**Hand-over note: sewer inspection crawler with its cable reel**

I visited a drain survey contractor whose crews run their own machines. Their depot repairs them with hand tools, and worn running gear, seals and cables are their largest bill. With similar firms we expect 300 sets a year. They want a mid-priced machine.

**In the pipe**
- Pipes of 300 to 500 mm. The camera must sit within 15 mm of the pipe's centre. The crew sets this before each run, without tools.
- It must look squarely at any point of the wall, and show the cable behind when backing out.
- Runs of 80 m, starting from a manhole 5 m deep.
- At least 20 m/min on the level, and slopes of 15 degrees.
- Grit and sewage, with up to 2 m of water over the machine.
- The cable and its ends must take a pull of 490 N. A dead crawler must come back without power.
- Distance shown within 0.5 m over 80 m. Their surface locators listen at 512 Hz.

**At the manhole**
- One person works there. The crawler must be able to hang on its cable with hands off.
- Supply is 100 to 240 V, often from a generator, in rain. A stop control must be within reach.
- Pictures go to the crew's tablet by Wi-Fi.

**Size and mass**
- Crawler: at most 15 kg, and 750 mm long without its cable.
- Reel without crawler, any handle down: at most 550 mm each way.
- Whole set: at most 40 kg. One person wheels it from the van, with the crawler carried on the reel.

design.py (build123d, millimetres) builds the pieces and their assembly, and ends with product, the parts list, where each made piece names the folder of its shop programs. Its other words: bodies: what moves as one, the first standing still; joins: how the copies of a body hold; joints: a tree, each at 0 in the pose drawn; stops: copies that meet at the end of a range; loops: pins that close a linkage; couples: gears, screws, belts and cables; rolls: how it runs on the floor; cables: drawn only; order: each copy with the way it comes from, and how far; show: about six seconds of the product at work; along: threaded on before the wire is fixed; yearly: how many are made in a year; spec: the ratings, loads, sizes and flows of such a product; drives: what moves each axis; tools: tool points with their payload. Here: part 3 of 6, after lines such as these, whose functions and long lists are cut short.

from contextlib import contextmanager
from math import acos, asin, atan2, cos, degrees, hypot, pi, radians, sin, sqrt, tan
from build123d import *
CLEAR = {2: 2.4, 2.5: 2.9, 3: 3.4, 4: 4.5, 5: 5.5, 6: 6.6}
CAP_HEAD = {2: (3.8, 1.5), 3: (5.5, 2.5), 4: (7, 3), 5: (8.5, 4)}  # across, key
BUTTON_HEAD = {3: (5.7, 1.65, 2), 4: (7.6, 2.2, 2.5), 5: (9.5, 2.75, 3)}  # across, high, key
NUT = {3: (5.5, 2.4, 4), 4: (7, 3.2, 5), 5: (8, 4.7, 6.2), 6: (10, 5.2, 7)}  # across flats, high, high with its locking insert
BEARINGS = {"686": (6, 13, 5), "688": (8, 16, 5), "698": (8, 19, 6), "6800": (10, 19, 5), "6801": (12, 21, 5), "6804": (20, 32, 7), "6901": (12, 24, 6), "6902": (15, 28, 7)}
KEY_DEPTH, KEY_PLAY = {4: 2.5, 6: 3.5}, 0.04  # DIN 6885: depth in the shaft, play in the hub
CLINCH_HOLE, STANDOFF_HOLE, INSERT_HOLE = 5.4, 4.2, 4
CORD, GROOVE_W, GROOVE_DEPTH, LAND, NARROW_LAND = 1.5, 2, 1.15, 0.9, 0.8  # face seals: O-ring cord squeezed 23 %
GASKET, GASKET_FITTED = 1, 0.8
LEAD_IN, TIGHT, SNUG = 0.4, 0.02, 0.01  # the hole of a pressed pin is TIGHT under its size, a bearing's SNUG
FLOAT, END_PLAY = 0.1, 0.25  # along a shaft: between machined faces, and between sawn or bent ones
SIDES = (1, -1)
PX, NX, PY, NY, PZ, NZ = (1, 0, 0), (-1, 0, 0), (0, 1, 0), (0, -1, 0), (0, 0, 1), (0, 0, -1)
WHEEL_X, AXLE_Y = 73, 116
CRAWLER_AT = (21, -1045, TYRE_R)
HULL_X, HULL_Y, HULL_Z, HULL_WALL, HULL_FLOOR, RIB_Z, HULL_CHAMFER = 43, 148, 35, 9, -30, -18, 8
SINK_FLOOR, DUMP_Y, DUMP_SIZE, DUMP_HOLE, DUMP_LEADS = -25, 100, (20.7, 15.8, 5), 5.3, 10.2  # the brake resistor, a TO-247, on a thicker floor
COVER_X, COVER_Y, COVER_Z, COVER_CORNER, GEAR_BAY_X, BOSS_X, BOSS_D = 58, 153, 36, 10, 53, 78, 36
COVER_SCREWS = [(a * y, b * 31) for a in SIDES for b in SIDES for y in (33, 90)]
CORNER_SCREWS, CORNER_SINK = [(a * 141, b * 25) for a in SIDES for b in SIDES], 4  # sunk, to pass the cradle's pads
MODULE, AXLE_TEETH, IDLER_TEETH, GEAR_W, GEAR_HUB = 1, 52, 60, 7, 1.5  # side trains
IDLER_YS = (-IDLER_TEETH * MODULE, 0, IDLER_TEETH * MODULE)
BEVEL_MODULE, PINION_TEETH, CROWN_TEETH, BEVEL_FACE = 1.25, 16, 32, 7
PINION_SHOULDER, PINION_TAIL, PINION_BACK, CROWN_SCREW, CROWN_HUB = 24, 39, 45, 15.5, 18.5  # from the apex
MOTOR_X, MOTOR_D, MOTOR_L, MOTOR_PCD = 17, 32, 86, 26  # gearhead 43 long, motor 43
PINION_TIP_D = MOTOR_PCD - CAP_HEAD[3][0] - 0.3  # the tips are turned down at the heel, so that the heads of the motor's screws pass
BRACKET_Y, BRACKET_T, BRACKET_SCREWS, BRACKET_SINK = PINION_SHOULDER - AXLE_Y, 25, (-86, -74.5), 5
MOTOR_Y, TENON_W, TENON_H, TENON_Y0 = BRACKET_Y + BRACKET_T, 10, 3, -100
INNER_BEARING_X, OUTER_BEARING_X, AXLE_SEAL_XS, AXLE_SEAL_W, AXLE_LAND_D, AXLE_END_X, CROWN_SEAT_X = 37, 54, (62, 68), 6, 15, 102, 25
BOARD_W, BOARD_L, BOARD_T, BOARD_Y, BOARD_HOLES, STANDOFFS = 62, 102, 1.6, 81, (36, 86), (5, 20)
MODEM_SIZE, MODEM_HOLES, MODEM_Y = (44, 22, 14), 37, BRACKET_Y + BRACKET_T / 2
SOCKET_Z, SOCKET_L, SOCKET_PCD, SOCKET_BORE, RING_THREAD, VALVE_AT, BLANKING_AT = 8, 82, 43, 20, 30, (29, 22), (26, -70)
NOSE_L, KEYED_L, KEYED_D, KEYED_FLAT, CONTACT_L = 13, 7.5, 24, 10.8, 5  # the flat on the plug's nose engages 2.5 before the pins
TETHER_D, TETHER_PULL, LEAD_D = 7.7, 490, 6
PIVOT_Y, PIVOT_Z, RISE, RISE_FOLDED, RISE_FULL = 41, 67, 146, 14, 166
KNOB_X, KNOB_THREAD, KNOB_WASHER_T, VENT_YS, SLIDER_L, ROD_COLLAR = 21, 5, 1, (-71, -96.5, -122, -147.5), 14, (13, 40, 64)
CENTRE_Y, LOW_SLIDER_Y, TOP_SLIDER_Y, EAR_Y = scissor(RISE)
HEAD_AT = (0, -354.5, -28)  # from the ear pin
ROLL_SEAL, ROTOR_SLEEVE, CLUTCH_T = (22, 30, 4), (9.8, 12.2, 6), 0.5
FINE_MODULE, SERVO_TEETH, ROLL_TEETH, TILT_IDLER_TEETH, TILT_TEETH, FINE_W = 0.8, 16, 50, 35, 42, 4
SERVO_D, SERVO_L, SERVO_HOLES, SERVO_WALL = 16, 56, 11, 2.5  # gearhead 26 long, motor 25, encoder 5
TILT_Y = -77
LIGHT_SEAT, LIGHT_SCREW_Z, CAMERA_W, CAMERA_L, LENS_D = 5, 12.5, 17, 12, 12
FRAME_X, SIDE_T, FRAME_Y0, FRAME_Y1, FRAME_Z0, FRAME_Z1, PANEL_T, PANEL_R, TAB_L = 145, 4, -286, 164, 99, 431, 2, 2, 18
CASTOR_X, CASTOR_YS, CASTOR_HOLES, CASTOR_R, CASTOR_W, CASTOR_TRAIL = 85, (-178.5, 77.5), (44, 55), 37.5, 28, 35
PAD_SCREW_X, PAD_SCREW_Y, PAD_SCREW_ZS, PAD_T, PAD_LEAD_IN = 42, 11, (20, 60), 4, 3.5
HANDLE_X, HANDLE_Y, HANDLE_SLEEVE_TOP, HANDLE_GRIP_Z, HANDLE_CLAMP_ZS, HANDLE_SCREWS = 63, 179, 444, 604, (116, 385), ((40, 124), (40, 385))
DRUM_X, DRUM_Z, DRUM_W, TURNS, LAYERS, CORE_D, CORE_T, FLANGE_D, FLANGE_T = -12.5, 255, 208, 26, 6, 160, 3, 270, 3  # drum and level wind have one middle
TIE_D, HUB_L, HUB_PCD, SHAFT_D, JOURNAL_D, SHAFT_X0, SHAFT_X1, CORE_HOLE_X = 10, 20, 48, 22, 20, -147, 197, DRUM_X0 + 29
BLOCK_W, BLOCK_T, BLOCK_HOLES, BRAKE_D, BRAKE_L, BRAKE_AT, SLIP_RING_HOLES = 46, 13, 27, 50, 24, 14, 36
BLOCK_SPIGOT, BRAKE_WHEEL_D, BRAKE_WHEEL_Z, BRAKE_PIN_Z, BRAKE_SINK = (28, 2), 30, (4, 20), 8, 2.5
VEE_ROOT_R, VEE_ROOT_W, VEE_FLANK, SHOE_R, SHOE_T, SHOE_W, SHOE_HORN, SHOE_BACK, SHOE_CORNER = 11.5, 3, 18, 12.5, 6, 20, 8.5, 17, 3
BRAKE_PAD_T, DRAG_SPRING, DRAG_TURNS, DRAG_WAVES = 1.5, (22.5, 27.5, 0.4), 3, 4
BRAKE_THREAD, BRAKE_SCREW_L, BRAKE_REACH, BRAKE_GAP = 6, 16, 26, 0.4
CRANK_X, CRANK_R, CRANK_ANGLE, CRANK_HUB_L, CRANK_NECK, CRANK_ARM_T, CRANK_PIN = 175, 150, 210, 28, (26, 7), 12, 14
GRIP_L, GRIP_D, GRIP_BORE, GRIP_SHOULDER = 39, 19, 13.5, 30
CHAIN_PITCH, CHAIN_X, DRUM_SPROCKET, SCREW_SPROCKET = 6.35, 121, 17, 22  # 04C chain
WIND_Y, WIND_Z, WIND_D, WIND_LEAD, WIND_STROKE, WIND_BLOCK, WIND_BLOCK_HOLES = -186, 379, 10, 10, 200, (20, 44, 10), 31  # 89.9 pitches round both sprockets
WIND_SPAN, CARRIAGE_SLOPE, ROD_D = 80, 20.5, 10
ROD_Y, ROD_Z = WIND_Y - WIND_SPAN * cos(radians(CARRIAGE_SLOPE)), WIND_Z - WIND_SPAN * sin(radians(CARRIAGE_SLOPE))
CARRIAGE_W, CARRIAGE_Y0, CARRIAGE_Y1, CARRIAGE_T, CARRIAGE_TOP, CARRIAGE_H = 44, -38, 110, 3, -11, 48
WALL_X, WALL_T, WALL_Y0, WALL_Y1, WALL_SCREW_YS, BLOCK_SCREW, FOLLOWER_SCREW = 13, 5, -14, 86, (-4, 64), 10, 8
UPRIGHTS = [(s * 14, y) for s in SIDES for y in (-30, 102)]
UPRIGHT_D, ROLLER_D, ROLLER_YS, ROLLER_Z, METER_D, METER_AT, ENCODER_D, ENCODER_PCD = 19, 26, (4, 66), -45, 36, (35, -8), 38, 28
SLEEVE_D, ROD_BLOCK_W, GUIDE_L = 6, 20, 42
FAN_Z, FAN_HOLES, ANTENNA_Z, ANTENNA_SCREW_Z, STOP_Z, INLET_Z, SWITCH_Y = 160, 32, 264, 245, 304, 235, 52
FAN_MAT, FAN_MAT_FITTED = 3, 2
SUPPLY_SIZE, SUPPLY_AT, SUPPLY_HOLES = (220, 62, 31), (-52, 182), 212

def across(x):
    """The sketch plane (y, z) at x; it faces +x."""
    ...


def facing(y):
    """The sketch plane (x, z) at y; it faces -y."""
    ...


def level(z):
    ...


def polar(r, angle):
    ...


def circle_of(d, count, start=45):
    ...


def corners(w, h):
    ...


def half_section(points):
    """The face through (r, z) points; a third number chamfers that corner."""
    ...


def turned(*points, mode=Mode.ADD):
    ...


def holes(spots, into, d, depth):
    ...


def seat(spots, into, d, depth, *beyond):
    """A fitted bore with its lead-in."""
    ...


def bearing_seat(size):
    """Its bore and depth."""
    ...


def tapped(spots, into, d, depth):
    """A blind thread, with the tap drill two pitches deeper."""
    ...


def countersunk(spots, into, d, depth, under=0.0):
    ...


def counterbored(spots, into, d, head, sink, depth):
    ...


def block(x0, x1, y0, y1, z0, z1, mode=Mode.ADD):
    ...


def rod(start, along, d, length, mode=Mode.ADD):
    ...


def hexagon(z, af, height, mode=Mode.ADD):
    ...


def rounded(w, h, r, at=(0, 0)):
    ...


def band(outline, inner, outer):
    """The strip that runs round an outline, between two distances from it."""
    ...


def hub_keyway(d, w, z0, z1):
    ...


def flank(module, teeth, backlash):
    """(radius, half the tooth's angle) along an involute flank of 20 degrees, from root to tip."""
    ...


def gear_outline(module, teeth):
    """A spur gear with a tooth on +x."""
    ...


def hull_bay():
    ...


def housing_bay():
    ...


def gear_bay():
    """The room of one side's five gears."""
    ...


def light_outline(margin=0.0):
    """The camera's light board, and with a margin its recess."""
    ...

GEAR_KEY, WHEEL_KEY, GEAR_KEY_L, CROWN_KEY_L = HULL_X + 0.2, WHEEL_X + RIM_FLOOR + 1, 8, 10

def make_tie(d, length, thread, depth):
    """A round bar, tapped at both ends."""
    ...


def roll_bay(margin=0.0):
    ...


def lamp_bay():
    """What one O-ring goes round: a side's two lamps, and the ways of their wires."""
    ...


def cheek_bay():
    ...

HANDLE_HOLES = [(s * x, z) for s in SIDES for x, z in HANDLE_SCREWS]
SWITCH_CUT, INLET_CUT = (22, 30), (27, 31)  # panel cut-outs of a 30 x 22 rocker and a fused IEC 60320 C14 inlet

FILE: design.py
def make_bearing_block():
    (d, w), spigot = bearing_seat("6804"), BLOCK_SPIGOT[1]
    with BuildPart() as p:
        with BuildSketch() as s:
            Rectangle(BLOCK_W, BLOCK_W)
            chamfer(s.vertices(), 4)
        extrude(amount=BLOCK_T)
        turned((0, -spigot), (BLOCK_SPIGOT[0] / 2, -spigot, LEAD_IN), (BLOCK_SPIGOT[0] / 2, 0), (0, 0))  # pilots it in the side plate
        seat([(0, 0, BLOCK_T)], NZ, d, w, (28, w), (28, w + 2), (JOURNAL_D + 1, w + 2), (JOURNAL_D + 1, BLOCK_T + spigot))
        holes([(x, y, 0) for x, y in corners(BLOCK_HOLES, BLOCK_HOLES)], PZ, 4, BLOCK_T)
    return p.part


def shoe_outline(wider=0.0, higher=0.0):
    """From the drum's axis up to the brake shoe's back."""
    with BuildSketch() as s:
        Rectangle(SHOE_BACK + higher, SHOE_W + wider, align=(Align.MIN, Align.CENTER))
        fillet(s.vertices().group_by(Axis.X)[-1], SHOE_CORNER)
    return s.sketch


def vee_half_width(r):
    return VEE_ROOT_W / 2 + (r - VEE_ROOT_R) * tan(radians(VEE_FLANK))


SHOE_FLANK_R = VEE_ROOT_R + (SHOE_T - VEE_ROOT_W) / 2 / tan(radians(VEE_FLANK))


def make_brake_hub():
    """The lever's screw in its top presses the shoe into the brake wheel; the pocket under it takes the torque of shoe and pad."""
    chamber, depth = BRAKE_WHEEL_D / 2 + 0.3, BRAKE_WHEEL_Z[1] + 0.5
    with BuildPart() as p:
        turned((chamber, 0, LEAD_IN), (BRAKE_D / 2, 0), (BRAKE_D / 2, BRAKE_L, 0.8), (JOURNAL_D / 2 + 0.25, BRAKE_L), (JOURNAL_D / 2 + 0.25, depth), (chamber, depth))
        extrude(shoe_outline(0.2, 1), BRAKE_AT + SHOE_T / 2 + 0.3, dir=PZ, mode=Mode.SUBTRACT)
        counterbored([(x, y, BRAKE_L) for x, y in corners(BLOCK_HOLES, BLOCK_HOLES)], NZ, 4, 8, BRAKE_SINK, BRAKE_L)
        holes([(BRAKE_D / 2, 0, BRAKE_AT)], NX, BRAKE_THREAD, BRAKE_D / 2 - SHOE_BACK)
    return p.part


def make_brake_wheel():
    """Pinned on the drum shaft. Its vee multiplies the shoe's force by 3.2."""
    r, (z0, z1) = BRAKE_WHEEL_D / 2, BRAKE_WHEEL_Z
    vee = [(r, BRAKE_AT - vee_half_width(r)), (VEE_ROOT_R, BRAKE_AT - VEE_ROOT_W / 2), (VEE_ROOT_R, BRAKE_AT + VEE_ROOT_W / 2), (r, BRAKE_AT + vee_half_width(r))]
    with BuildPart() as p:
        turned((JOURNAL_D / 2 + 0.02, z0), (r, z0, 0.3), *vee, (r, z1, 0.3), (JOURNAL_D / 2 + 0.02, z1))
        holes([(0, r, BRAKE_PIN_Z)], NY, 5, 2 * r)
    return p.part


def make_brake_shoe():
    """Slows the turning drum and holds it anywhere: 1.5 N m on the lever press it with 1.25 kN, which hold the hanging crawler's 16 N m (2.2 N m do so wet)."""
    nose, half = vee_half_width(SHOE_R), SHOE_T / 2
    with BuildPart() as p:
        extrude(shoe_outline(), half, both=True)
        block(0, SHOE_HORN, -SHOE_W, SHOE_W, -half, half, Mode.SUBTRACT)
        turned((0, -half), (SHOE_FLANK_R, -half), (SHOE_R, -nose), (SHOE_R, nose), (SHOE_FLANK_R, half), (0, half), mode=Mode.SUBTRACT)
    return p.part


def make_brake_pad():
    """Sprung against the brake wheel's face with 130 N, and kept from turning by its tab. Its 0.5 N m stop the full drum within 60 degrees."""
    with BuildPart() as p:
        with BuildSketch():
            Circle(BRAKE_WHEEL_D / 2)
            add(shoe_outline(-0.4))
            Circle(JOURNAL_D / 2 + 0.3, mode=Mode.SUBTRACT)
        extrude(amount=BRAKE_PAD_T)
    return p.part


def make_crank():
    """Along x from the shaft; z outward."""
    hub, tip, back = 15, 10, CRANK_HUB_L - CRANK_ARM_T
    with BuildPart() as p:
        with BuildSketch(level(back)):
            Circle(hub)
            with Locations((CRANK_R, 0)):
                Circle(tip)
            lean = degrees(acos((hub - tip) / CRANK_R))
            (x0, y0), (x1, y1) = polar(hub, lean), polar(tip, lean)
            Polygon((x0, -y0), (CRANK_R + x1, -y1), (CRANK_R + x1, y1), (x0, y0), align=None)
        extrude(amount=CRANK_ARM_T)
        rod((0, 0, 0), PZ, *CRANK_NECK)
        rod((0, 0, CRANK_NECK[1]), PZ, 2 * hub, back - CRANK_NECK[1])
        extrude(level(CRANK_HUB_L) * rounded(CRANK_R - 32, 16, 3.5, (CRANK_R / 2 + 4, 0)), -8, mode=Mode.SUBTRACT)
        seat([(0, 0, 0)], PZ, JOURNAL_D + 0.03, SHAFT_X1 - CRANK_X + 1)
        holes([(0, hub, CRANK_PIN)], NY, 5, 2 * hub)
        holes([(CRANK_R, 0, CRANK_HUB_L)], NZ, 6, CRANK_ARM_T)
    return p.part


def make_grip():
    floor = GRIP_SHOULDER - 0.4
    with BuildPart() as p:
        turned((4.05, 0), (8, 0, 0.5), (GRIP_D / 2, GRIP_L, 0.3), (GRIP_BORE / 2, GRIP_L), (GRIP_BORE / 2, floor), (4.05, floor))
    return p.part


# ================================================================ reel: level wind and cable counter
def make_wind_block():
    d, w = bearing_seat("686")
    with BuildPart() as p:
        block(-WIND_BLOCK[1] / 2, WIND_BLOCK[1] / 2, -WIND_BLOCK[0] / 2, WIND_BLOCK[0] / 2, 0, WIND_BLOCK[2])
        seat([(0, 0, WIND_BLOCK[2])], NZ, d, w, (10, w), (10, WIND_BLOCK[2]))
        holes([(s * WIND_BLOCK_HOLES / 2, 0, 0) for s in SIDES], PZ, 4, WIND_BLOCK[2])
    return p.part


def make_guide_rod():
    return make_tie(ROD_D, 2 * FRAME_X, 5, 12)


WALL_SCREWS = [(s * (WALL_X + WALL_T / 2), y) for s in SIDES for y in WALL_SCREW_YS]


def make_carriage_plate(top):
    with BuildPart() as p:
        with BuildSketch():
            add(rounded(CARRIAGE_W, CARRIAGE_Y1 - CARRIAGE_Y0, 7, (0, (CARRIAGE_Y0 + CARRIAGE_Y1) / 2)))
            if top:  # open for the measuring wheel and its encoder
                add(rounded(40, ENCODER_D + 4, 3, (11, METER_AT[0])), mode=Mode.SUBTRACT)
        extrude(amount=CARRIAGE_T)
        holes([(x, y, 0) for x, y in UPRIGHTS], PZ, 4.2, CARRIAGE_T)
        countersunk([(x, y, CARRIAGE_T) for x, y in WALL_SCREWS], NZ, 3, CARRIAGE_T)
        if top:
            holes([(0, s * BLOCK_SCREW, 0) for s in SIDES], PZ, 3, CARRIAGE_T)
            holes([(0, WIND_SPAN + s * FOLLOWER_SCREW, 0) for s in SIDES], PZ, CLEAR[3], CARRIAGE_T)
    return p.part


def make_carriage_top():
    return make_carriage_plate(top=True)


def make_carriage_bottom():
    return make_carriage_plate(top=False)


WALL_TOP = CARRIAGE_TOP - CARRIAGE_T
ENCODER_SCREWS = [(METER_AT[0] + y, METER_AT[1] + z) for y, z in circle_of(ENCODER_PCD, 3, 90)]


def make_carriage_wall(ear):
    with BuildPart() as p:
        with BuildSketch(across(0)):
            with Locations(((WALL_Y0 + WALL_Y1) / 2, WALL_TOP - CARRIAGE_H / 2)):
                Rectangle(WALL_Y1 - WALL_Y0, CARRIAGE_H)
            with Locations(METER_AT):
                if ear:
                    Circle(ENCODER_D / 2)
                    Circle(10.1, mode=Mode.SUBTRACT)
                else:
                    Circle(ENCODER_D / 2 + 1, mode=Mode.SUBTRACT)
        extrude(amount=WALL_T)
        holes([(0, y, ROLLER_Z) for y in ROLLER_YS], PX, 4.2, WALL_T)
        tapped([(WALL_T / 2, y, WALL_TOP) for y in WALL_SCREW_YS], NZ, 3, 6)
        tapped([(WALL_T / 2, y, WALL_TOP - CARRIAGE_H) for y in WALL_SCREW_YS], PZ, 3, 6)
        if ear:
            countersunk([(0, y, z) for y, z in ENCODER_SCREWS], PX, 3, WALL_T)
    return p.part


def make_encoder_wall():
    return make_carriage_wall(ear=True)


def make_plain_wall():
    return make_carriage_wall(ear=False)


def make_rod_block():
    with BuildPart() as p:
        Box(ROD_BLOCK_W, 30, -2 * CARRIAGE_TOP)
        rod((-GUIDE_L / 2, 0, 0), PX, ROD_D + 4, GUIDE_L)  # the collars keep the carriage from cocking
        seat([(-GUIDE_L / 2, 0, 0)], PX, ROD_D + 0.2, GUIDE_L)
        countersunk([(0, s * BLOCK_SCREW, -CARRIAGE_TOP) for s in SIDES], NZ, 3, -2 * CARRIAGE_TOP)
    return p.part


def make_upright_roller():
    length, r, bore = CARRIAGE_H - 0.6, UPRIGHT_D / 2, SLEEVE_D / 2 + 0.1
    with BuildPart() as p:
        turned((bore, 0), (r - 2, 0), (r, 6), (r, length - 6), (r - 2, length), (bore, length))
    return p.part


def make_cable_roller():
    length, bore = 2 * WALL_X - 0.6, SLEEVE_D / 2 + 0.1
    with BuildPart() as p:
        turned((bore, 0), (ROLLER_D / 2, 0, 1), (ROLLER_D / 2, length, 1), (bore, length))
    return p.part


def make_upright_sleeve():
    """The roller runs on it, and its screw clamps through it."""
    return make_sleeve(4.2, SLEEVE_D, CARRIAGE_H)


def make_roller_sleeve():
    return make_sleeve(4.2, SLEEVE_D, 2 * WALL_X)


def make_measuring_wheel():
    """Its knurled tread bows the tether 1.7 between the two rollers."""
    with BuildPart() as p:
        turned((3.01, -7, LEAD_IN), (METER_D / 2, -7, 0.5), (METER_D / 2, 5, 0.5), (7, 5), (7, 11, 0.3), (3.01, 11, LEAD_IN))
        holes([(7, 0, 8)], NX, 3, 5)
    return p.part


# ================================================================ bought: fasteners, bearings and seals
def shank(d, length, top=0.0):
    return [(0, top - length), (d / 2, top - length, 0.12 * d), (d / 2, top)]


def make_cap_screw(d, length):
    head, key = CAP_HEAD[d]
    with BuildPart() as p:
        turned(*shank(d, length), (head / 2, 0), (head / 2, d, 0.08 * d), (0, d))
        hexagon(0.45 * d, key, d, Mode.SUBTRACT)
    return p.part


def domed_head(d, length, head, high, rim, flat):
    with BuildSketch(Plane.XZ) as s:
        with BuildLine():
            Polyline((flat, high), (0, high), (0, -length), (0.38 * d, -length), (d / 2, 0.12 * d - length), (d / 2, 0), (head / 2, 0), (head / 2, rim))
            RadiusArc((head / 2, rim), (flat, high), -0.5 * head)
        make_face()
    revolve(s.sketch, Axis.Z)


def make_button_screw(d, length):
    head, high, key = BUTTON_HEAD[d]
    with BuildPart() as p:
        domed_head(d, length, head, high, 0.15 * high, 0.62 * key)
        hexagon(0.35 * high, key, high, Mode.SUBTRACT)
    return p.part


def make_pan_screw(d, length):
    head, high = {2: (4, 1.6), 3: (5.6, 2.4)}[d]
    with BuildPart() as p:
        domed_head(d, length, head, high, 0.45 * high, 0.3 * head)
        for a, b in ((0.25 * head, 0.06 * head), (0.06 * head, 0.25 * head)):
            block(-a, a, -b, b, 0.4 * high, high, Mode.SUBTRACT)
    return p.part


def make_countersunk_screw(d, length):
    with BuildPart() as p:
        turned(*shank(d, length - 0.62 * d, -0.62 * d), (1.12 * d, 0), (0, 0))
        hexagon(-0.4 * d, 0.62 * d, d, Mode.SUBTRACT)
    return p.part


def make_set_screw(d, length):
    with BuildPart() as p:
        turned(*shank(d, length), (0, 0))
        hexagon(-0.5 * d, d / 2, d, Mode.SUBTRACT)
    return p.part


def make_hex_bolt(d, length):
    with BuildPart() as p:
        turned(*shank(d, length), (0, 0))
        hexagon(0, NUT[d][0], 4)
    return p.part


def make_shoulder_screw(d, shoulder, thread, length, head, high):
    """Origin at the foot of the shoulder."""
    with BuildPart() as p:
        turned(*shank(thread, length), (d / 2 - 0.01, 0), (d / 2 - 0.01, shoulder), (head / 2, shoulder), (head / 2, shoulder + high, 0.5), (0, shoulder + high))
        hexagon(shoulder, d / 2, high, Mode.SUBTRACT)
    return p.part


def make_lock_nut(d):
    af, high, overall = NUT[d]
    with BuildPart() as p:
        hexagon(0, af, high)
        rod((0, 0, high), PZ, 0.94 * af, overall - high)
        holes([(0, 0, 0)], PZ, d, 2 * d)
    return p.part


def make_sleeve(bore, d, length):
    with BuildPart() as p:
        turned((bore / 2, 0), (d / 2, 0), (d / 2, length), (bore / 2, length))
    return p.part


def make_disc(d, length, edge=0.2):
    with BuildPart() as p:
        turned((0, 0), (d / 2, 0, edge), (d / 2, length, edge), (0, length))
    return p.part


def make_drag_spring():
    """A crest-to-crest wave spring between the bearing block and the brake pad, drawn 0.1 into each."""
    bore, d, t = DRAG_SPRING
    low, high = -BLOCK_SPIGOT[1] - 0.1, BRAKE_WHEEL_Z[0] - BRAKE_PAD_T + 0.1
    turn, wave = (high - low) / DRAG_TURNS, 360 / DRAG_WAVES
    strip = lambda z, angle: half_section([(bore / 2 - 1, z), (d / 2 + 1, z), (d / 2 + 1, z + t), (bore / 2 - 1, z + t)]).outer_wire().rotate(Axis.Z, angle)
    one = Solid.make_loft([strip(z, wave * part) for z, part in ((0, 0), (0, 0.1), (turn - t, 0.4), (turn - t, 0.6), (0, 0.9), (0, 1))], ruled=True)
    with BuildPart() as p:
        add([Pos(0, 0, low + k * turn) * one.rotate(Axis.Z, (n + k / 2) * wave) for k in range(DRAG_TURNS) for n in range(DRAG_WAVES)])
        turned((bore / 2, low - 1), (d / 2, low - 1), (d / 2, high + 1), (bore / 2, high + 1), mode=Mode.INTERSECT)
    return p.part


def make_grip_cap():
    r, high = GRIP_D / 2 - 0.3, 5
    with BuildPart() as p:
        with BuildSketch(Plane.XZ):
            with BuildLine():
                Polyline((0, high), (0, -3), (GRIP_BORE / 2 + 0.04, -3), (GRIP_BORE / 2 + 0.04, 0), (r, 0))
                RadiusArc((r, 0), (r - high, high), -high)
                Line((r - high, high), (0, high))
            make_face()
        revolve(axis=Axis.Z)
    return p.part


def make_insert():
    with BuildPart() as p:
        turned((1.5, -PAD_T), (INSERT_HOLE / 2, -PAD_T), (INSERT_HOLE / 2, 0), (1.5, 0))
    return p.part


def make_clinch_nut():
    with BuildPart() as p:
        turned((2, -0.9), (CLINCH_HOLE / 2, -0.9), (CLINCH_HOLE / 2, 0), (3.95, 0), (3.95, 2), (2, 2))
    return p.part


def make_stud(d, length):
    with BuildPart() as p:
        turned((0, 0), (d / 2, 0), (d / 2, length, 0.12 * d), (0, length))
    return p.part


def make_spacer(length):
    """A hexagon spacer, M3 male and female."""
    with BuildPart() as p:
        turned(*shank(3, 5), (0, 0))
        hexagon(0, 5, length)
        holes([(0, 0, length)], NZ, 3, min(length - 0.8, 8))
    return p.part


def make_key(w, length, round_ends=True):
    """Lies along z, on x = 0."""
    with BuildPart() as p:
        with BuildSketch(across(0)):
            with Locations((0, length / 2)):
                SlotOverall(length, w, rotation=90) if round_ends else Rectangle(w, length)
        extrude(amount=w)
        chamfer(p.edges().group_by(Axis.X)[-1], 0.2)
    return p.part


def make_clip(groove_d, outside, t, mouth):
    with BuildPart() as p:
        turned((groove_d / 2, 0), (outside / 2, 0), (outside / 2, t), (groove_d / 2, t))
        block(0, outside, -mouth / 2, mouth / 2, 0, t, Mode.SUBTRACT)
    return p.part


def make_inner_ring(size):
    d, outside, w = BEARINGS[size]
    return make_sleeve(d, d + 0.32 * (outside - d), w)


def make_outer_ring(size):
    d, outside, w = BEARINGS[size]
    with BuildPart() as p:
        inside = (d + 0.32 * (outside - d)) / 2 + 0.05
        turned((inside, 0), (outside / 2, 0, 0.3), (outside / 2, w, 0.3), (inside, w))
    return p.part


def make_lip_seal(d, outside, w):
    """The lip points to +z, the wet side."""
    r, wall = d / 2, 0.2 * (outside - d) / 2
    with BuildPart() as p:
        turned((r + wall, 0), (outside / 2 + 0.05, 0, 0.3), (outside / 2 + 0.05, w, 0.3), (outside / 2 - wall, w), (outside / 2 - wall, 0.3 * w), (r + 2 * wall, 0.3 * w),
               (r + 1.6 * wall, 0.9 * w), (r + 0.6 * wall, 0.9 * w), (r - 0.1, 0.7 * w), (r - 0.1, 0.6 * w))
    return p.part


def make_o_ring(bore, cord):
    with BuildPart() as p:
        Torus((bore + cord) / 2, cord / 2)
    return p.part


FACE_SEALS = {"Lid O-ring": (hull_bay(), NARROW_LAND), "Cover O-ring": (gear_bay(), NARROW_LAND), "Housing O-ring": (housing_bay(), LAND), "Lamp O-ring": (lamp_bay(), LAND),
              "Roll O-ring": (roll_bay(), LAND), "Cheek O-ring": (cheek_bay(), NARROW_LAND), "Bezel O-ring": (light_outline(0.5), LAND)}


def cord_line(name):
    """The middle of that O-ring's groove."""
    outline, land = FACE_SEALS[name]
    return outline.faces()[0].outer_wire().offset_2d(land + GROOVE_W / 2)


def cord_bore(name):
    """The size to order, which is as long as the groove."""
    return round(cord_line(name).length / pi - CORD)


def make_cord_ring(name):
    """An O-ring as it lies in its groove; z = 0 is its middle."""
    path = cord_line(name)
    with BuildPart() as p:
        with BuildSketch(Plane(path @ 0, x_dir=PZ, z_dir=path % 0)):
            Circle(CORD / 2)
        sweep(path=path)
    return p.part


def make_gland():
    with BuildPart() as p:
        turned((0, -7), (5, -7), (5, 3.5), (5.2, 3.5), (5.2, 5.5), (7.25, 5.5), (7.25, 13), (5.2, 18), (0, 18))
        hexagon(0, 13, 3.5)
        holes([(0, 0, -7)], PZ, LEAD_D + 0.2, 25)
    return p.part


def make_grommet():
    with BuildPart() as p:
        turned((2.6, -1.5), (6, -1.5), (6, 0), (4, 0), (4, SIDE_T), (6, SIDE_T), (6, SIDE_T + 1.5), (2.6, SIDE_T + 1.5))
    return p.part


def make_knob():
    """A round head with one wing, on a collar."""
    r, tip, reach = 6.5, 1.5, 10
    lean = degrees(acos((r - tip) / reach))
    (x0, y0), (x1, y1) = polar(r, lean), polar(tip, lean)
    with BuildPart() as p:
        turned(*shank(KNOB_THREAD, 12), (5.5, 0), (5.5, 3), (0, 3))
        with BuildSketch(level(3)):
            Circle(r)
            with Locations((reach, 0)):
                Circle(tip)
            Polygon((x0, -y0), (reach + x1, -y1), (reach + x1, y1), (x0, y0), align=None)
        extrude(amount=11)
        chamfer(p.edges().group_by(Axis.Z)[-1], 0.5)
    return p.part


def make_brake_screw():
    """A clamping lever with one flag, along x. The flag lifts off its splines, to be set anew as the shoe wears."""
    with BuildPart() as p:
        turned(*shank(BRAKE_THREAD, BRAKE_SCREW_L), (5, 0), (5, 8, 0.5), (0, 8))
        with BuildSketch(facing(0)) as flag:
            Polygon((0, 2), (9, 2), (BRAKE_REACH, -1), (BRAKE_REACH, 12.5), (0, 12.5), align=None)
            fillet([v for v in flag.vertices() if v.X > 1 or v.Y > 8], 3)
        extrude(amount=1.25, both=True)
    return p.part


# ================================================================ bought: the crawler's drives and electrics
MOTOR_SHAFT, SERVO_SHAFT = (6, 21, 2.5), (3, 9, 1)  # diameter, length, flat
FLAT_START, D_BORE_PLAY, HEAD_PINION_HUB = 3, 0.04, (6, 1.5)  # from the mounting face; of a pinion on its shaft; diameter, length


def make_gearmotor(d, length, pilot, shaft, screws, thread):
    """Origin in the mounting face; the output points to +z."""
    with BuildPart() as p:
        turned((0, -length), (d / 2, -length, 0.8), (d / 2, -0.45 * length, 0.3), (d / 2 - 0.3, -0.45 * length), (d / 2, 0.3 - 0.45 * length), (d / 2, 0, 0.3), (pilot / 2, 0), (pilot / 2, 2, 0.3), (0, 2))
        holes([(0, 0, 2)], NZ, shaft[0] + 0.06, 8)
        holes([(x, y, 0) for x, y in screws], NZ, thread, 2 * thread)
    return p.part


def make_output(shaft):
    d, length, flat = shaft
    with BuildPart() as p:
        turned((0, -6), (d / 2, -6), (d / 2, length, 0.3), (0, length))
        block(flat, d, -d, d, FLAT_START, length, Mode.SUBTRACT)
    return p.part

MOTOR_SCREWS, SERVO_SCREWS = circle_of(MOTOR_PCD, 4), circle_of(SERVO_HOLES, 2, 0)


def make_drive_motor():
    return make_gearmotor(MOTOR_D, MOTOR_L, 16, MOTOR_SHAFT, MOTOR_SCREWS, 3)


def make_head_motor():
    return make_gearmotor(SERVO_D, SERVO_L, 6, SERVO_SHAFT, SERVO_SCREWS, 2)


def d_bore(shaft):
    """The section that slides onto a gear motor's shaft."""
    d, _, flat = shaft
    with BuildSketch() as s:
        Circle((d + D_BORE_PLAY) / 2)
        with Locations((flat + D_BORE_PLAY / 2 + 1, 0)):
            Rectangle(2, d, mode=Mode.SUBTRACT)
    return s.sketch


def make_head_pinion():
    """The gearhead bears no pressing: the pinion slides on until its hub meets the end of the flat that drives it, and anaerobic retaining compound in its bore keeps it there."""
    (hub_d, hub), length = HEAD_PINION_HUB, SERVO_SHAFT[1] - FLAT_START
    with BuildPart() as p:
        extrude(level(hub) * gear_outline(FINE_MODULE, SERVO_TEETH), length - hub, dir=PZ)
        rod((0, 0, 0), PZ, hub_d, hub)
        extrude(d_bore(SERVO_SHAFT), length, dir=PZ, mode=Mode.SUBTRACT)
    return p.part


def bevel_teeth(teeth, mate, phase, bore, *hub):
    """Origin at the apex, the first tooth phase pitches from +x; hub is the (r, z) outline behind the teeth, toward +z."""
    cone, angle = BEVEL_MODULE * hypot(teeth, mate) / 2, atan2(teeth, mate)
    virtual, small = teeth / cos(angle), 1 - BEVEL_FACE / cone
    pitch = BEVEL_MODULE * virtual / 2
    spot = lambda u, v: Vector(cone * sin(angle) + (u - pitch) * cos(angle), v, cone * cos(angle) - (u - pitch) * sin(angle))
    side = [(pitch - 1.7 * BEVEL_MODULE, flank(BEVEL_MODULE, virtual, 0.15)[0][1]), *flank(BEVEL_MODULE, virtual, 0.15)[-3:]]
    heel = [spot(*polar(r, a)) for r, a in side] + [spot(*polar(r, -a)) for r, a in side[::-1]]
    tooth = Solid.make_loft([Wire.make_polygon([q * k for q in heel]) for k in (1, small)], ruled=True)
    root, under = spot(pitch - 1.25 * BEVEL_MODULE, 0) * 1.01, spot(pitch - 2.6 * BEVEL_MODULE, 0) * 1.01
    toe = root * (small - 0.02)
    turned((bore / 2, toe.Z), (toe.X, toe.Z), (root.X, root.Z), (under.X, under.Z), (hub[0][0], under.Z), *hub, (bore / 2, hub[-1][1]))
    add([tooth.rotate(Axis.Z, (k + phase) * 360 / teeth) for k in range(teeth)])


def make_bevel_pinion():
    """The front bearing is pressed on up to its shoulder; the motor's shaft floats in its D-bore."""
    with BuildPart() as p:
        bevel_teeth(PINION_TEETH, CROWN_TEETH, 0.5, 0, (6.8, PINION_SHOULDER), (6.005, PINION_SHOULDER), (6.005, PINION_TAIL - 3, 0.5), (4.99, PINION_TAIL - 3), (4.99, PINION_BACK, 0.5))
        rod((0, 0, 0), PZ, PINION_TIP_D, PINION_BACK, Mode.INTERSECT)
        extrude(level(PINION_BACK) * d_bore(MOTOR_SHAFT), PINION_BACK - PINION_SHOULDER - 2, dir=NZ, mode=Mode.SUBTRACT)
    return p.part


def make_crown_gear():
    """Its hub bears on the axle's inner bearing; the keyway and the set screw are on +x."""
    back = INNER_BEARING_X - MOTOR_X
    with BuildPart() as p:
        bevel_teeth(CROWN_TEETH, PINION_TEETH, 0, 12.01, (10, CROWN_HUB, 0.4), (7.9, CROWN_HUB), (7.9, back))
        hub_keyway(12, 4, 0, back)
        holes([(10, 0, CROWN_SCREW)], NX, 3, 10)
    return p.part


def make_modem():
    w, d, h = MODEM_SIZE
    with BuildPart() as p:
        extrude(rounded(w, d, 3), 2)
        extrude(rounded(MODEM_HOLES - 7, d, 1), h)
        holes([(s * MODEM_HOLES / 2, 0, 0) for s in SIDES], PZ, CLEAR[3], 2)
    return p.part


def make_brake_resistor():
    """Origin under its screw; the leads point to +x."""
    length, w, high = DUMP_SIZE
    with BuildPart() as p:
        extrude(rounded(length, w, 0.5, (length / 2 - DUMP_HOLE, 0)), high)
        holes([(0, 0, 0)], PZ, 3.6, high)
    return p.part


def make_camera():
    """Origin at the foot of the M12 lens."""
    with BuildPart() as p:
        extrude(rounded(CAMERA_W, CAMERA_W, 2.6), -CAMERA_L)
        turned((0, 0), (LENS_D / 2, 0), (LENS_D / 2, LIGHT_SEAT + 0.5, 0.4), (4.5, LIGHT_SEAT + 0.5), (2, LIGHT_SEAT - 1), (0, LIGHT_SEAT - 0.5))
    return p.part


CONTACTS = [(x, s * y) for x, y in ((2.6, 2.1), (-1.6, 3.5)) for s in SIDES]


def make_pin_insert():
    with BuildPart() as p:
        rod((0, 0, -12), PZ, SOCKET_BORE - 0.06, 12)
        for x, y in CONTACTS:
            rod((x, y, 0), PZ, 1.6, CONTACT_L)
    return p.part


def make_socket_insert():
    with BuildPart() as p:
        rod((0, 0, 0), PZ, 13.94, 12)
        holes([(x, y, 0) for x, y in CONTACTS], PZ, 1.6, CONTACT_L + 1)
    return p.part


def make_valve():
    with BuildPart() as p:
        turned(*shank(5, 6), (3, 0), (3, 8), (4, 8), (4, 19, 0.8), (0, 19))
        hexagon(0, 8, 4)
    return p.part


def make_slip_ring(d, length, flange, flange_z, screw_x, screw):
    """The stator; the rotor stands out toward -z."""
    with BuildPart() as p:
        turned((5, 0), (d / 2, 0), (d / 2, length, 0.5), (0, length), (0, 4), (5, 4))
        turned((d / 2, flange_z), (flange[0] / 2, flange_z), (flange[0] / 2, flange_z + flange[1]), (d / 2, flange_z + flange[1]))
        holes([(s * screw_x, 0, flange_z) for s in SIDES], PZ, CLEAR[screw], flange[1])
    return p.part


def make_pad(w, length, high):
    """A mat, or a mated pair of connectors, lying on z = 0."""
    with BuildPart() as p:
        extrude(rounded(w, length, 0.5), high)
    return p.part


def make_tolerance_ring(shaft, width):
    return make_sleeve(shaft - 2 * TIGHT, shaft + 2 * CLUTCH_T + TIGHT, width)


def make_slip_rotor():
    with BuildPart() as p:
        turned((0, -8), (4.97, -8, 0.4), (4.97, 4), (0, 4))
    return p.part


# ================================================================ bought: the reel's units
CASTOR_T, CASTOR_LEG, SWIVEL_Z = 2.5, 14.6, 89


def castor_plate():
    extrude(level(FRAME_Z0) * rounded(58, 72, 6), -CASTOR_T)
    holes([(x, y, FRAME_Z0) for x, y in corners(*CASTOR_HOLES)], NZ, CLEAR[5], CASTOR_T)


def make_rigid_castor():
    top = FRAME_Z0 - CASTOR_T
    with BuildPart() as p:
        castor_plate()
        for s in SIDES:
            with BuildSketch(across(s * CASTOR_LEG)) as leg:
                Polygon((-21.5, top), (-21.5, 78), (-11, 26), (11, 26), (21.5, 78), (21.5, top), align=None)
                fillet(leg.vertices().group_by(Axis.Y)[0], 10)
            extrude(amount=s * CASTOR_T)
        holes([(-20, 0, CASTOR_R)], PX, 6.1, 40)
    return p.part


def make_swivel_plate():
    with BuildPart() as p:
        castor_plate()
        turned((0, SWIVEL_Z - 4), (6, SWIVEL_Z - 4), (6, SWIVEL_Z - 3), (5, SWIVEL_Z - 3), (5, SWIVEL_Z), (25, SWIVEL_Z, 2), (25, FRAME_Z0 - CASTOR_T), (0, FRAME_Z0 - CASTOR_T))
    return p.part


def make_swivel_fork():
    """With the brake pedal."""
    half, low = CASTOR_LEG + CASTOR_T, SWIVEL_Z - 3
    with BuildPart() as p:
        with BuildSketch(across(-half)) as side:
            Polygon((-24, SWIVEL_Z), (-24, 70), (CASTOR_TRAIL - 8, 26), (CASTOR_TRAIL + 11, 26), (CASTOR_TRAIL + 11, 72), (82, 72), (82, SWIVEL_Z), align=None)
            fillet([v for v in side.vertices() if v.Y < 80], 7)
        extrude(amount=2 * half)
        extrude(rounded(2 * half, 140, half - 0.5, (0, 46)), SWIVEL_Z, mode=Mode.INTERSECT)
        extrude(rounded(2 * CASTOR_LEG, 140, CASTOR_LEG - 0.5, (0, 46 + CASTOR_T)), low, mode=Mode.SUBTRACT)
        with BuildSketch(across(-14)):
            Polygon((78, SWIVEL_Z), (78, low - 4), (96, 75), (121, 75), (121, 82), (98, 83), (88, SWIVEL_Z), align=None)
        extrude(amount=28)
        for s in SIDES:
            for y, z in ((52, 82), (74, 80)):
                rod((s * half, y, z), (s, 0, 0), 8, 1)
        holes([(-20, CASTOR_TRAIL, CASTOR_R)], PX, 6.1, 40)
        holes([(0, 0, low)], PZ, 10.1, 3)
    return p.part


def make_castor_wheel():
    half, hub = CASTOR_W / 2, CASTOR_LEG - 0.2
    side = [(3.1, hub), (9, hub), (10, half - 5), (23, half - 5), (25, half), (28, half)]
    with BuildPart() as p:
        turned(*side, *((r, -z) for r, z in side[::-1]))
        with BuildSketch():
            with PolarLocations(17.5, 5):
                SlotOverall(11, 5.5, rotation=90)
        extrude(amount=half, both=True, mode=Mode.SUBTRACT)
    return p.part


def make_castor_tread():
    with BuildPart() as p:
        with BuildSketch(Plane.XZ) as s:
            with Locations(((28 + CASTOR_R) / 2, 0)):
                Rectangle(CASTOR_R - 28, CASTOR_W)
            fillet(s.vertices().group_by(Axis.X)[-1], 5)
        revolve(axis=Axis.Z)
    return p.part


HANDLE_FOOT, HANDLE_STOP = 97, HANDLE_SLEEVE_TOP - 8


def make_handle_sleeves():
    back = FRAME_Y1 + PANEL_T
    with BuildPart() as p:
        for s in SIDES:
            place = (s * HANDLE_X, HANDLE_Y)
            extrude(level(HANDLE_FOOT) * rounded(22, 18, 2, place), HANDLE_SLEEVE_TOP - HANDLE_FOOT)
            for z in HANDLE_CLAMP_ZS:
                extrude(level(z) * rounded(30, 2 * (HANDLE_Y - back), 3, place), 19, both=True)
        for z, s in zip(HANDLE_CLAMP_ZS, (-1, 1)):
            with BuildSketch(facing(back)):
                with Locations((0, z)):
                    Rectangle(2 * HANDLE_X - 26, 38)
                with Locations((0, z + s * 75)):
                    Circle(70, mode=Mode.SUBTRACT)
            extrude(amount=16, dir=PY)
        for s in SIDES:
            place = (s * HANDLE_X, HANDLE_Y)
            extrude(level(HANDLE_FOOT + 10) * rounded(19.4, 15.6, 1, place), HANDLE_STOP - HANDLE_FOOT - 10, mode=Mode.SUBTRACT)
            extrude(level(HANDLE_STOP) * rounded(17.2, 14.2, 1.5, place), 8, mode=Mode.SUBTRACT)
        counterbored([(x, back + 16, z) for x, z in HANDLE_HOLES], NY, 4, 10, 12, 16)
    return p.part


def make_handle():
    stations = ((-79, 640, 9, 9.5), (-73, 640.5, 11.5, 11.5), (-45, 643, 13, 13), (0, 644, 15.5, 14.5), (45, 643, 13, 13), (73, 640.5, 11.5, 11.5), (79, 640, 9, 9.5))
    with BuildPart() as p:
        for x, z, half_high, half_deep in stations:
            with BuildSketch(across(x)):
                with Locations((HANDLE_Y, z)):
                    RectangleRounded(2 * half_deep, 2 * half_high, 0.7 * half_deep)
        loft()
        for s in SIDES:
            foot = level(HANDLE_GRIP_Z) * rounded(23, 20, 3, (s * (HANDLE_X + 1), HANDLE_Y))
            shoulder = level(639) * rounded(27, 21, 4, (s * (HANDLE_X + 2), HANDLE_Y))
            loft([foot.faces()[0], shoulder.faces()[0]])
            place = (s * HANDLE_X, HANDLE_Y)
            extrude(level(HANDLE_STOP) * rounded(17, 14, 1.5, place), HANDLE_GRIP_Z - HANDLE_STOP)
            extrude(level(HANDLE_STOP) * rounded(19.2, 15.4, 1, place), -30)
            holes([(s * (HANDLE_X + 2), HANDLE_Y - 15, z) for z in (613, 625)], PY, 6, 8)
        rod((0, HANDLE_Y - 20, 688), PY, 70, 40, Mode.SUBTRACT)  # the thumb's scoop
        extrude(level(652) * rounded(36, 14, 6.5, (0, HANDLE_Y)), 7.5)  # release button
    return p.part


def make_carrying_ring():
    """x points up."""
    with BuildPart() as p:
        turned(*shank(4, 9), (10, 0), (10, 4, 1), (6, 4), (6, 11, 1.5), (0, 11))
        with Locations(Pos(0, 0, 7.5) * Rot(0, -140, 0) * Pos(10.5, 0, 0) * Rot(0, 0, 90)):
            Torus(10.5, 1.5)
    return p.part


def make_plug_clip():
    """Parks the tether's plug; x points up."""
    with BuildPart() as p:
        with BuildSketch(across(-5)):
            with Locations((0, 15)):
                Circle(13.5)
            with Locations((0, 2.5)):
                Rectangle(16, 5)
            with Locations((0, 15)):
                Circle(11, mode=Mode.SUBTRACT)
            with Locations((0, 26)):
                Rectangle(18, 12, mode=Mode.SUBTRACT)
        extrude(amount=10)
        counterbored([(0, 0, 8)], NZ, 3, 6.2, 6, 8)
    return p.part


COIL_R = CORE_D / 2 + LAYERS * TETHER_D


def make_tether():
    step, crest = DRUM_W / TURNS, COIL_R - TETHER_D / 2 + 0.8
    with BuildPart() as p:
        with BuildSketch(Plane.XZ):
            with BuildLine():
                Polyline((crest, 0), (CORE_D / 2, 0), (CORE_D / 2, DRUM_W), (crest, DRUM_W))
                for k in range(TURNS):
                    ThreePointArc((crest, k * step), (COIL_R, (k + 0.5) * step), (crest, (k + 1) * step))
            make_face()
        revolve(axis=Axis.Z)
    return p.part


SPROCKET_RS = [CHAIN_PITCH / (2 * sin(pi / teeth)) for teeth in (DRUM_SPROCKET, SCREW_SPROCKET)]
CHAIN_LINKS, ROLLER, SPROCKET_T = 90, 3.3, 2.8


def chain_line():
    """The pitch line round both sprockets, in (y, z)."""
    (r0, r1), (c0, c1) = SPROCKET_RS, (Vector(0, DRUM_Z), Vector(WIND_Y, WIND_Z))
    toward, wrap = degrees(atan2(WIND_Z - DRUM_Z, WIND_Y)), degrees(acos((r0 - r1) / (c1 - c0).length))
    on = lambda centre, r, angle: centre + Vector(polar(r, toward + angle))
    return Wire([Edge.make_three_point_arc(on(c0, r0, wrap), on(c0, r0, 180), on(c0, r0, -wrap)), Edge.make_line(on(c0, r0, -wrap), on(c1, r1, -wrap)),
                 Edge.make_three_point_arc(on(c1, r1, -wrap), on(c1, r1, 0), on(c1, r1, wrap)), Edge.make_line(on(c1, r1, wrap), on(c0, r0, wrap))])


CHAIN_PINS = [(q.X, q.Y) for q in chain_line().positions([k / CHAIN_LINKS for k in range(CHAIN_LINKS)])]


def gap_angle(y, z, away):
    """Where the roller in the middle of a sprocket's wrap lies, in degrees from +y."""
    pin = max(CHAIN_PINS, key=lambda q: hypot(q[0] - away[0], q[1] - away[1]))
    return degrees(atan2(pin[1] - z, pin[0] - y))


DRUM_GAP, SCREW_GAP = gap_angle(0, DRUM_Z, (WIND_Y, WIND_Z)), gap_angle(WIND_Y, WIND_Z, (0, DRUM_Z))


def make_chain():
    with BuildPart() as p:
        with BuildSketch(mode=Mode.PRIVATE) as plates:
            add(band(Face(chain_line()), -2, 2))
            with Locations(*CHAIN_PINS):
                Circle(2.85)
        for s in SIDES:
            extrude(across(s * (SPROCKET_T / 2 + 0.2)) * plates.sketch, 1.6, dir=(s, 0, 0))
        with BuildSketch(across(0)):
            with Locations(*CHAIN_PINS):
                Circle(ROLLER / 2)
        extrude(amount=4, both=True)
    return p.part


def make_sprocket(teeth, bore, hub_d, screw, gap):
    """The hub points to +z, the set screw to +x; the first gap lies at that angle."""
    r = CHAIN_PITCH / (2 * sin(pi / teeth))
    with BuildPart() as p:
        with BuildSketch():
            Circle(r + 1.2)
            with PolarLocations(r, teeth, gap):
                Circle(ROLLER / 2 + 0.06, mode=Mode.SUBTRACT)
                Polygon((-0.6, -1.5), (2, -2.9), (2, 2.9), (-0.6, 1.5), align=None, mode=Mode.SUBTRACT)
        extrude(amount=SPROCKET_T / 2, both=True)
        rod((0, 0, 0), PZ, hub_d, 11)
        holes([(0, 0, -2)], PZ, bore + 0.03, 13)
        holes([(hub_d / 2, 0, 7)], NX, screw, hub_d / 2)
    return p.part


WIND_END = FRAME_X - WIND_BLOCK[2] - END_PLAY


def make_wind_screw():
    """z is the reel's x. Two opposed grooves meet at each end, where they turn the follower's pawl round."""
    turns, r = WIND_STROKE // WIND_LEAD, WIND_D / 2
    end = [(3, WIND_END + 6, 0.4), (3, WIND_END), (4, WIND_END), (4, WIND_END - 1), (r, WIND_END - 1)]
    with BuildPart() as p:
        turned((0, -WIND_END - 6), *((q[0], -q[1], *q[2:]) for q in end), *end[::-1], (0, WIND_END + 6))
        block(r - 0.5, r + 1, -r, r, CHAIN_X + 3, CHAIN_X + 11, Mode.SUBTRACT)
        for left, root, half in ((False, r - 1, 0.9), (True, r - 0.95, 0.85)):
            section = Plane.XZ * Face(Wire.make_polygon([(root, -half), (r + 0.5, -half), (r + 0.5, half), (root, half)]))
            turn = Solid.sweep(section, Edge.make_helix(WIND_LEAD, WIND_LEAD, r, lefthand=left), is_frenet=True).rotate(Axis.Z, 40 + 3 * left)
            add([Pos(0, 0, DRUM_X + (k - turns / 2) * WIND_LEAD) * turn for k in range(turns)], mode=Mode.SUBTRACT)
    return p.part


def make_wind_follower():
    with BuildPart() as p:
        Box(16, 24, -2 * CARRIAGE_TOP)
        chamfer(p.edges().filter_by(Axis.X).group_by(Axis.Z)[-1], 3)
        holes([(-8, 0, 0)], PX, WIND_D + 0.1, 16)
        holes([(0, s * FOLLOWER_SCREW, CARRIAGE_TOP) for s in SIDES], PZ, 3, 7)
    return p.part


ENCODER_L, ENCODER_SHAFT = 37, (6, 24, 2.5)


def make_encoder():
    with BuildPart() as p:
        turned((0, -ENCODER_L), (ENCODER_D / 2, -ENCODER_L, 1), (ENCODER_D / 2, 0, 0.4), (10, 0), (10, 3), (0, 3))
        holes([(0, 0, 3)], NZ, ENCODER_SHAFT[0] + 0.06, 9)
        holes([(x, y, 0) for x, y in circle_of(ENCODER_PCD, 3, 0)], NZ, 3, 7)
    return p.part


def make_supply():
    length, w, h = SUPPLY_SIZE
    with BuildPart() as p:
        extrude(rounded(length, w, 2), 2)
        extrude(rounded(length - 20, w, 2), h)
        with BuildSketch(level(h)):
            with GridLocations(10, 0, 16, 1):
                SlotOverall(w - 16, 4, rotation=90)
        extrude(amount=-1.5, mode=Mode.SUBTRACT)
        holes([(s * SUPPLY_HOLES / 2, 0, 0) for s in SIDES], PZ, CLEAR[4], 2)
    return p.part


def make_fan():
    with BuildPart() as p:
        extrude(rounded(40, 40, 3), 10)
        holes([(0, 0, 0)], PZ, 38, 10)
        rod((0, 0, 0.5), PZ, 20, 9.5)
        with Locations((0, 0, 5)), PolarLocations(13.5, 7):
            Box(9, 0.8, 7, rotation=(50, 0, 0))
        with Locations((0, 0, 9.5)), PolarLocations(14.5, 4):
            Box(10, 2, 1)
        holes([(x, y, 0) for x, y in corners(FAN_HOLES, FAN_HOLES)], PZ, CLEAR[3], 10)
    return p.part


def make_fan_filter():
    with BuildPart() as p:
        extrude(rounded(40, 40, 3), FAN_MAT)
        holes([(x, y, 0) for x, y in corners(FAN_HOLES, FAN_HOLES)], PZ, CLEAR[3], FAN_MAT)
    return p.part


def make_stop_button():
    with BuildPart() as p:
        turned((0, -14), (11, -14), (11, 0), (14.5, 0), (14.5, 6, 1), (10, 6), (10, 12), (16, 12, 1), (16, 20, 3), (0, 22))
    return p.part


def make_stop_contacts():
    with BuildPart() as p:
        extrude(rounded(29, 29, 4), 36)
        holes([(0, 0, 0)], PZ, 22, 13)
    return p.part


def snap_in(cut, depth):
    """A panel part's body, bezel and two sprung barbs."""
    w, h = cut
    extrude(rounded(w - 0.2, h - 0.2, 0.5), -depth)
    extrude(rounded(w + 4, h + 4, 1.5), 2.5)
    for s in SIDES:
        edge = s * (h / 2 - 0.1)
        extrude(Face(Wire.make_polygon([(0, edge, -PANEL_T), (0, edge + s * 0.6, -PANEL_T), (0, edge, -9)])), 4, both=True)
        block(-5, 5, edge - s * 1, edge - s * 2.2, -depth, -0.5, Mode.SUBTRACT)


def make_mains_switch():
    with BuildPart() as p:
        snap_in(SWITCH_CUT, 20)
        with BuildSketch(across(0)):
            Polygon((-12, 2.5), (12, 2.5), (12, 8), (0, 5), (-12, 4), align=None)
        extrude(amount=9, both=True)
    return p.part


def make_mains_inlet():
    with BuildPart() as p:
        snap_in(INLET_CUT, 25)
        extrude(level(2.5) * rounded(23, 16, 3, (0, 3)), -17, mode=Mode.SUBTRACT)
        for x, y in ((-7, 1), (7, 1), (0, 5)):
            block(x - 1, x + 1, y - 2, y + 2, -14.5, -1)
    return p.part


def make_antenna():
    """Origin on its stud; x points up."""
    foot, top = ANTENNA_SCREW_Z - ANTENNA_Z, 79
    with BuildPart() as p:
        turned(*shank(6, 9), (0, 0))
        with BuildSketch() as s:
            Polygon((foot - 5, -3), (foot + 12, -9), (8, -9), (26, -3.5), (26, 3.5), (8, 9), (foot + 12, 9), (foot - 5, 3), align=None)
            fillet(s.vertices(), 2.5)
        extrude(amount=3)
        extrude(rounded(top + 8, 7, 3.4, (top / 2 - 4, 0)), 8)
        fillet(p.edges().group_by(Axis.Z)[-1], 3)
        holes([(foot, 0, 0)], PZ, CLEAR[3], 3)
    return p.part

# ================================================================ assembly: places, bodies, joins and order
PLACES, STANDARD, BODIES, JOINS, STEPS = {}, {}, {"chassis": []}, [], [[]]
SCREW_NORMS = {"Cap": "ISO4762", "Button": "ISO7380", "Countersunk": "ISO10642", "Pan": "ISO7045", "Set": "ISO4026"}
WORLD, CRAWLER = Location(), Pos(CRAWLER_AT)
TOP = CRAWLER * Pos(0, EAR_Y, PIVOT_Z + RISE)
HEAD = TOP * Pos(HEAD_AT)
POD = HEAD * Pos(0, TILT_Y, 0)
CARRIAGE = Pos(DRUM_X, ROD_Y, ROD_Z) * Rot(CARRIAGE_SLOPE, 0, 0)
HAND = {1: "left", -1: "right"}


def at(frame, point, z=PZ, x=None):
    return frame * Plane(point, x_dir=x, z_dir=z).location


def point(frame, *xyz):
    return [round(v, 3) for v in (frame * Pos(*xyz)).position]


def heading(frame, way):
    return [round(v, 6) for v in (frame * Pos(way)).position - frame.position]


def place(name, body, location):
    PLACES.setdefault(name, []).append(location)
    BODIES.setdefault(body, []).append(last(name))
    return last(name)


def last(name):
    return f"{name}-{len(PLACES[name])}"


def step(names, frame, way, travel):
    """way: one direction, or a list of moves, in that frame."""
    STEPS[-1].append({"put": names, **({"path": [heading(frame, w) for w in way]} if isinstance(way, list) else {"from": heading(frame, way), "travel": travel})})


def put(name, body, *locations, way=PZ, travel=40, join=None, axes=None):
    """Copies that go in side by side; way is in their own axes unless others are named, join is (piece, kind)."""
    names = [place(name, body, location) for location in locations]
    step(names, axes or locations[0], way, travel)
    JOINS.extend([copy, last(join[0]), join[1]] for copy in names if join)


def unit(location, *parts, way=PZ, travel=40, joins=()):
    """The parts (name, body) of one bought unit."""
    step([place(name, body, location) for name, body in parts], location, way, travel)
    JOINS.extend([last(a), last(b), kind] for a, b, kind in joins)


def standard(name, norm, body, *locations, **how):
    STANDARD[name] = norm
    put(name, body, *locations, **how)


def screws(kind, d, length, body, frame, points, out=PZ):
    """Those that get no lock nut go in with medium threadlocker."""
    standard(f"{kind} screw M{d}x{length}", f"{SCREW_NORMS[kind]} M{d}x{length}", body, *(at(frame, p, out) for p in points), travel=length + 8)


def nuts(d, body, frame, points, out=PZ, way=None):
    standard(f"Lock nut M{d}", f"ISO10511 M{d}", body, *(at(frame, p, out) for p in points), travel=10, way=way or out, axes=frame)


def clinch_nuts(sheet, points, out, way=None):
    standard("Clinch nut M4", "CLINCH M4", "chassis", *(at(WORLD, p, out) for p in points), travel=10, join=(sheet, "press"), way=way or out, axes=WORLD)


def bearing(size, inner, outer, location, seat_in, way=PZ):
    rings = f"Bearing {size} inner ring", f"Bearing {size} outer ring"
    STANDARD.update(dict.fromkeys(rings, f"BEARING {size}"))
    unit(location, *zip(rings, (inner, outer)), way=way, travel=25, joins=[(rings[1], seat_in, "press")] if seat_in else [])


def o_ring(bore, cord, body, *locations, **how):
    standard(f"O-ring {bore}x{cord}", f"ORING {bore}x{cord}", body, *locations, **how)


def sealed_in(name, body, face, norm=None):
    """A fitting that is screwed into that face over its sealing washer."""
    put(f"{name} washer", body, face * Pos(0, 0, (GASKET_FITTED - GASKET) / 2))
    STANDARD.update({name: norm} if norm else {})
    put(name, body, face * Pos(0, 0, GASKET_FITTED))


def close_port(body, face):
    """The sealed screw of an M5 port for leak tests and purging."""
    put("Test valve washer", body, face * Pos(0, 0, (GASKET_FITTED - GASKET) / 2))
    screws("Cap", 5, 6, body, face, [(0, 0, GASKET_FITTED)])


def in_groove(frame, spot, out, x):
    """Where a cord ring lies under the face that holds its groove."""
    return at(frame, spot, out, x) * Pos(0, 0, -GROOVE_DEPTH / 2)


@contextmanager
def group(name, frame, way, travel=60):
    """What is built aside, and then comes in from that way."""
    STEPS.append([])
    yield
    steps = STEPS.pop()
    STEPS[-1].append({"group": name, "steps": steps})
    step(["@" + name], frame, way, travel)


def wheel_body(s, y):
    return f"{HAND[s]} {'front' if y < 0 else 'rear'} wheel"


def axle_frame(s, y):
    return at(CRAWLER, (0, y, 0), (s, 0, 0), PZ)


def fit_side_train(s):
    out = (s, 0, 0)
    for y in (-AXLE_Y, AXLE_Y):
        axle, body = axle_frame(s, y), wheel_body(s, y)
        bearing("6901", body, "chassis", axle * Pos(0, 0, INNER_BEARING_X), "Hull")
        with group(f"{body} axle", axle, PZ):
            put("Front axle" if y < 0 else "Rear axle", body, axle)
            put("Gear key", body, axle * Pos(6 - KEY_DEPTH[4], 0, GEAR_KEY), way=PX)
            put("Axle gear", body, axle * Pos(0, 0, HULL_X), way=NZ)
    for k, y in enumerate(IDLER_YS):
        pin, body = axle_frame(s, y) * Pos(0, 0, HULL_X), f"{HAND[s]} idler {k + 1}"
        put("Idler pin", "chassis", pin, join=("Hull", "press"))
        with group(body, pin, PZ):
            put("Idler gear", body, pin * Pos(0, 0, GEAR_HUB) * Rot(0, 0, (k + 1) % 2 * 180 / IDLER_TEETH))
            bearing("698", "chassis", body, pin * Pos(0, 0, GEAR_HUB + 1), "Idler gear")
    with group(f"{HAND[s]} cover", CRAWLER, out):
        put("Side cover", "chassis", CRAWLER * Rot(0, 0, 90 - 90 * s))
        for y in (-AXLE_Y, AXLE_Y):
            for x in AXLE_SEAL_XS[::-1]:
                put("Axle seal", "chassis", axle_frame(s, y) * Pos(0, 0, x), way=NZ, join=("Side cover", "press"))
            bearing("6902", wheel_body(s, y), "chassis", axle_frame(s, y) * Pos(0, 0, OUTER_BEARING_X), "Side cover", NZ)
        put("Cover O-ring", "chassis", in_groove(CRAWLER, (s * HULL_X, 0, 0), (-s, 0, 0), PY))
    screws("Cap", 3, 20, "chassis", CRAWLER, [(s * COVER_X, y, z) for y, z in COVER_SCREWS], out)
    screws("Cap", 3, 16, "chassis", CRAWLER, [(s * (COVER_X - CORNER_SINK), y, z) for y, z in CORNER_SCREWS], out)
    crown, body = axle_frame(s, -AXLE_Y) * Pos(0, 0, MOTOR_X), wheel_body(s, -1)
    put("Crown key", body, axle_frame(s, -AXLE_Y) * Pos(6 - KEY_DEPTH[4], 0, CROWN_SEAT_X), way=[(0, 0, -12), (60, 0, 0)])
    put("Crown gear", body, crown, way=[(0, 0, -13), (70, 0, 0)])
    screws("Set", 3, 3, body, crown, [(6 - KEY_DEPTH[4] + 4 + 3, 0, CROWN_SCREW)], PX)


def fit_drive():
    with group("motors", CRAWLER, [(0, 14, 0), (0, 0, 70)]):
        put("Motor bracket", "chassis", CRAWLER)
        for s in SIDES:
            face, apex, body = at(CRAWLER, (s * MOTOR_X, MOTOR_Y, 0), NY, PZ), at(CRAWLER, (s * MOTOR_X, -AXLE_Y, 0), PY, PZ), f"{HAND[s]} motor"
            bearing("6800", body, "chassis", apex * Pos(0, 0, PINION_TAIL), "Motor bracket", NZ)
            with group(f"{HAND[s]} pinion", apex, NZ):  # pressed into the bracket by the outer ring, with a slotted plate behind the teeth
                put("Bevel pinion", body, apex)
                bearing("6801", body, "chassis", apex * Pos(0, 0, PINION_SHOULDER), "Motor bracket")  # pressed on by the inner ring
                JOINS.append([last("Bevel pinion"), last("Bearing 6801 inner ring"), "press"])
            unit(face, ("Drive motor", "chassis"), ("Drive motor output", body), way=NZ)
            screws("Cap", 3, 30, "chassis", face, [(x, y, BRACKET_T) for x, y in MOTOR_SCREWS])
    screws("Cap", 4, 40, "chassis", CRAWLER, [(0, y, -RIB_Z - BRACKET_SINK) for y in BRACKET_SCREWS])
    put("Crawler modem", "chassis", CRAWLER * Pos(0, MODEM_Y, -RIB_Z))
    screws("Pan", 3, 6, "chassis", CRAWLER, [(s * MODEM_HOLES / 2, MODEM_Y, 2 - RIB_Z) for s in SIDES])


DRIVE_BOARD_Z = RIB_Z + STANDOFFS[0]
MAIN_BOARD_Z = DRIVE_BOARD_Z + BOARD_T + STANDOFFS[1]
SOCKET = at(CRAWLER, (0, HULL_Y, SOCKET_Z), PY, PZ)
PLUG = SOCKET * Pos(0, 0, SOCKET_L)
DUMP = CRAWLER * Pos(0, DUMP_Y, SINK_FLOOR)
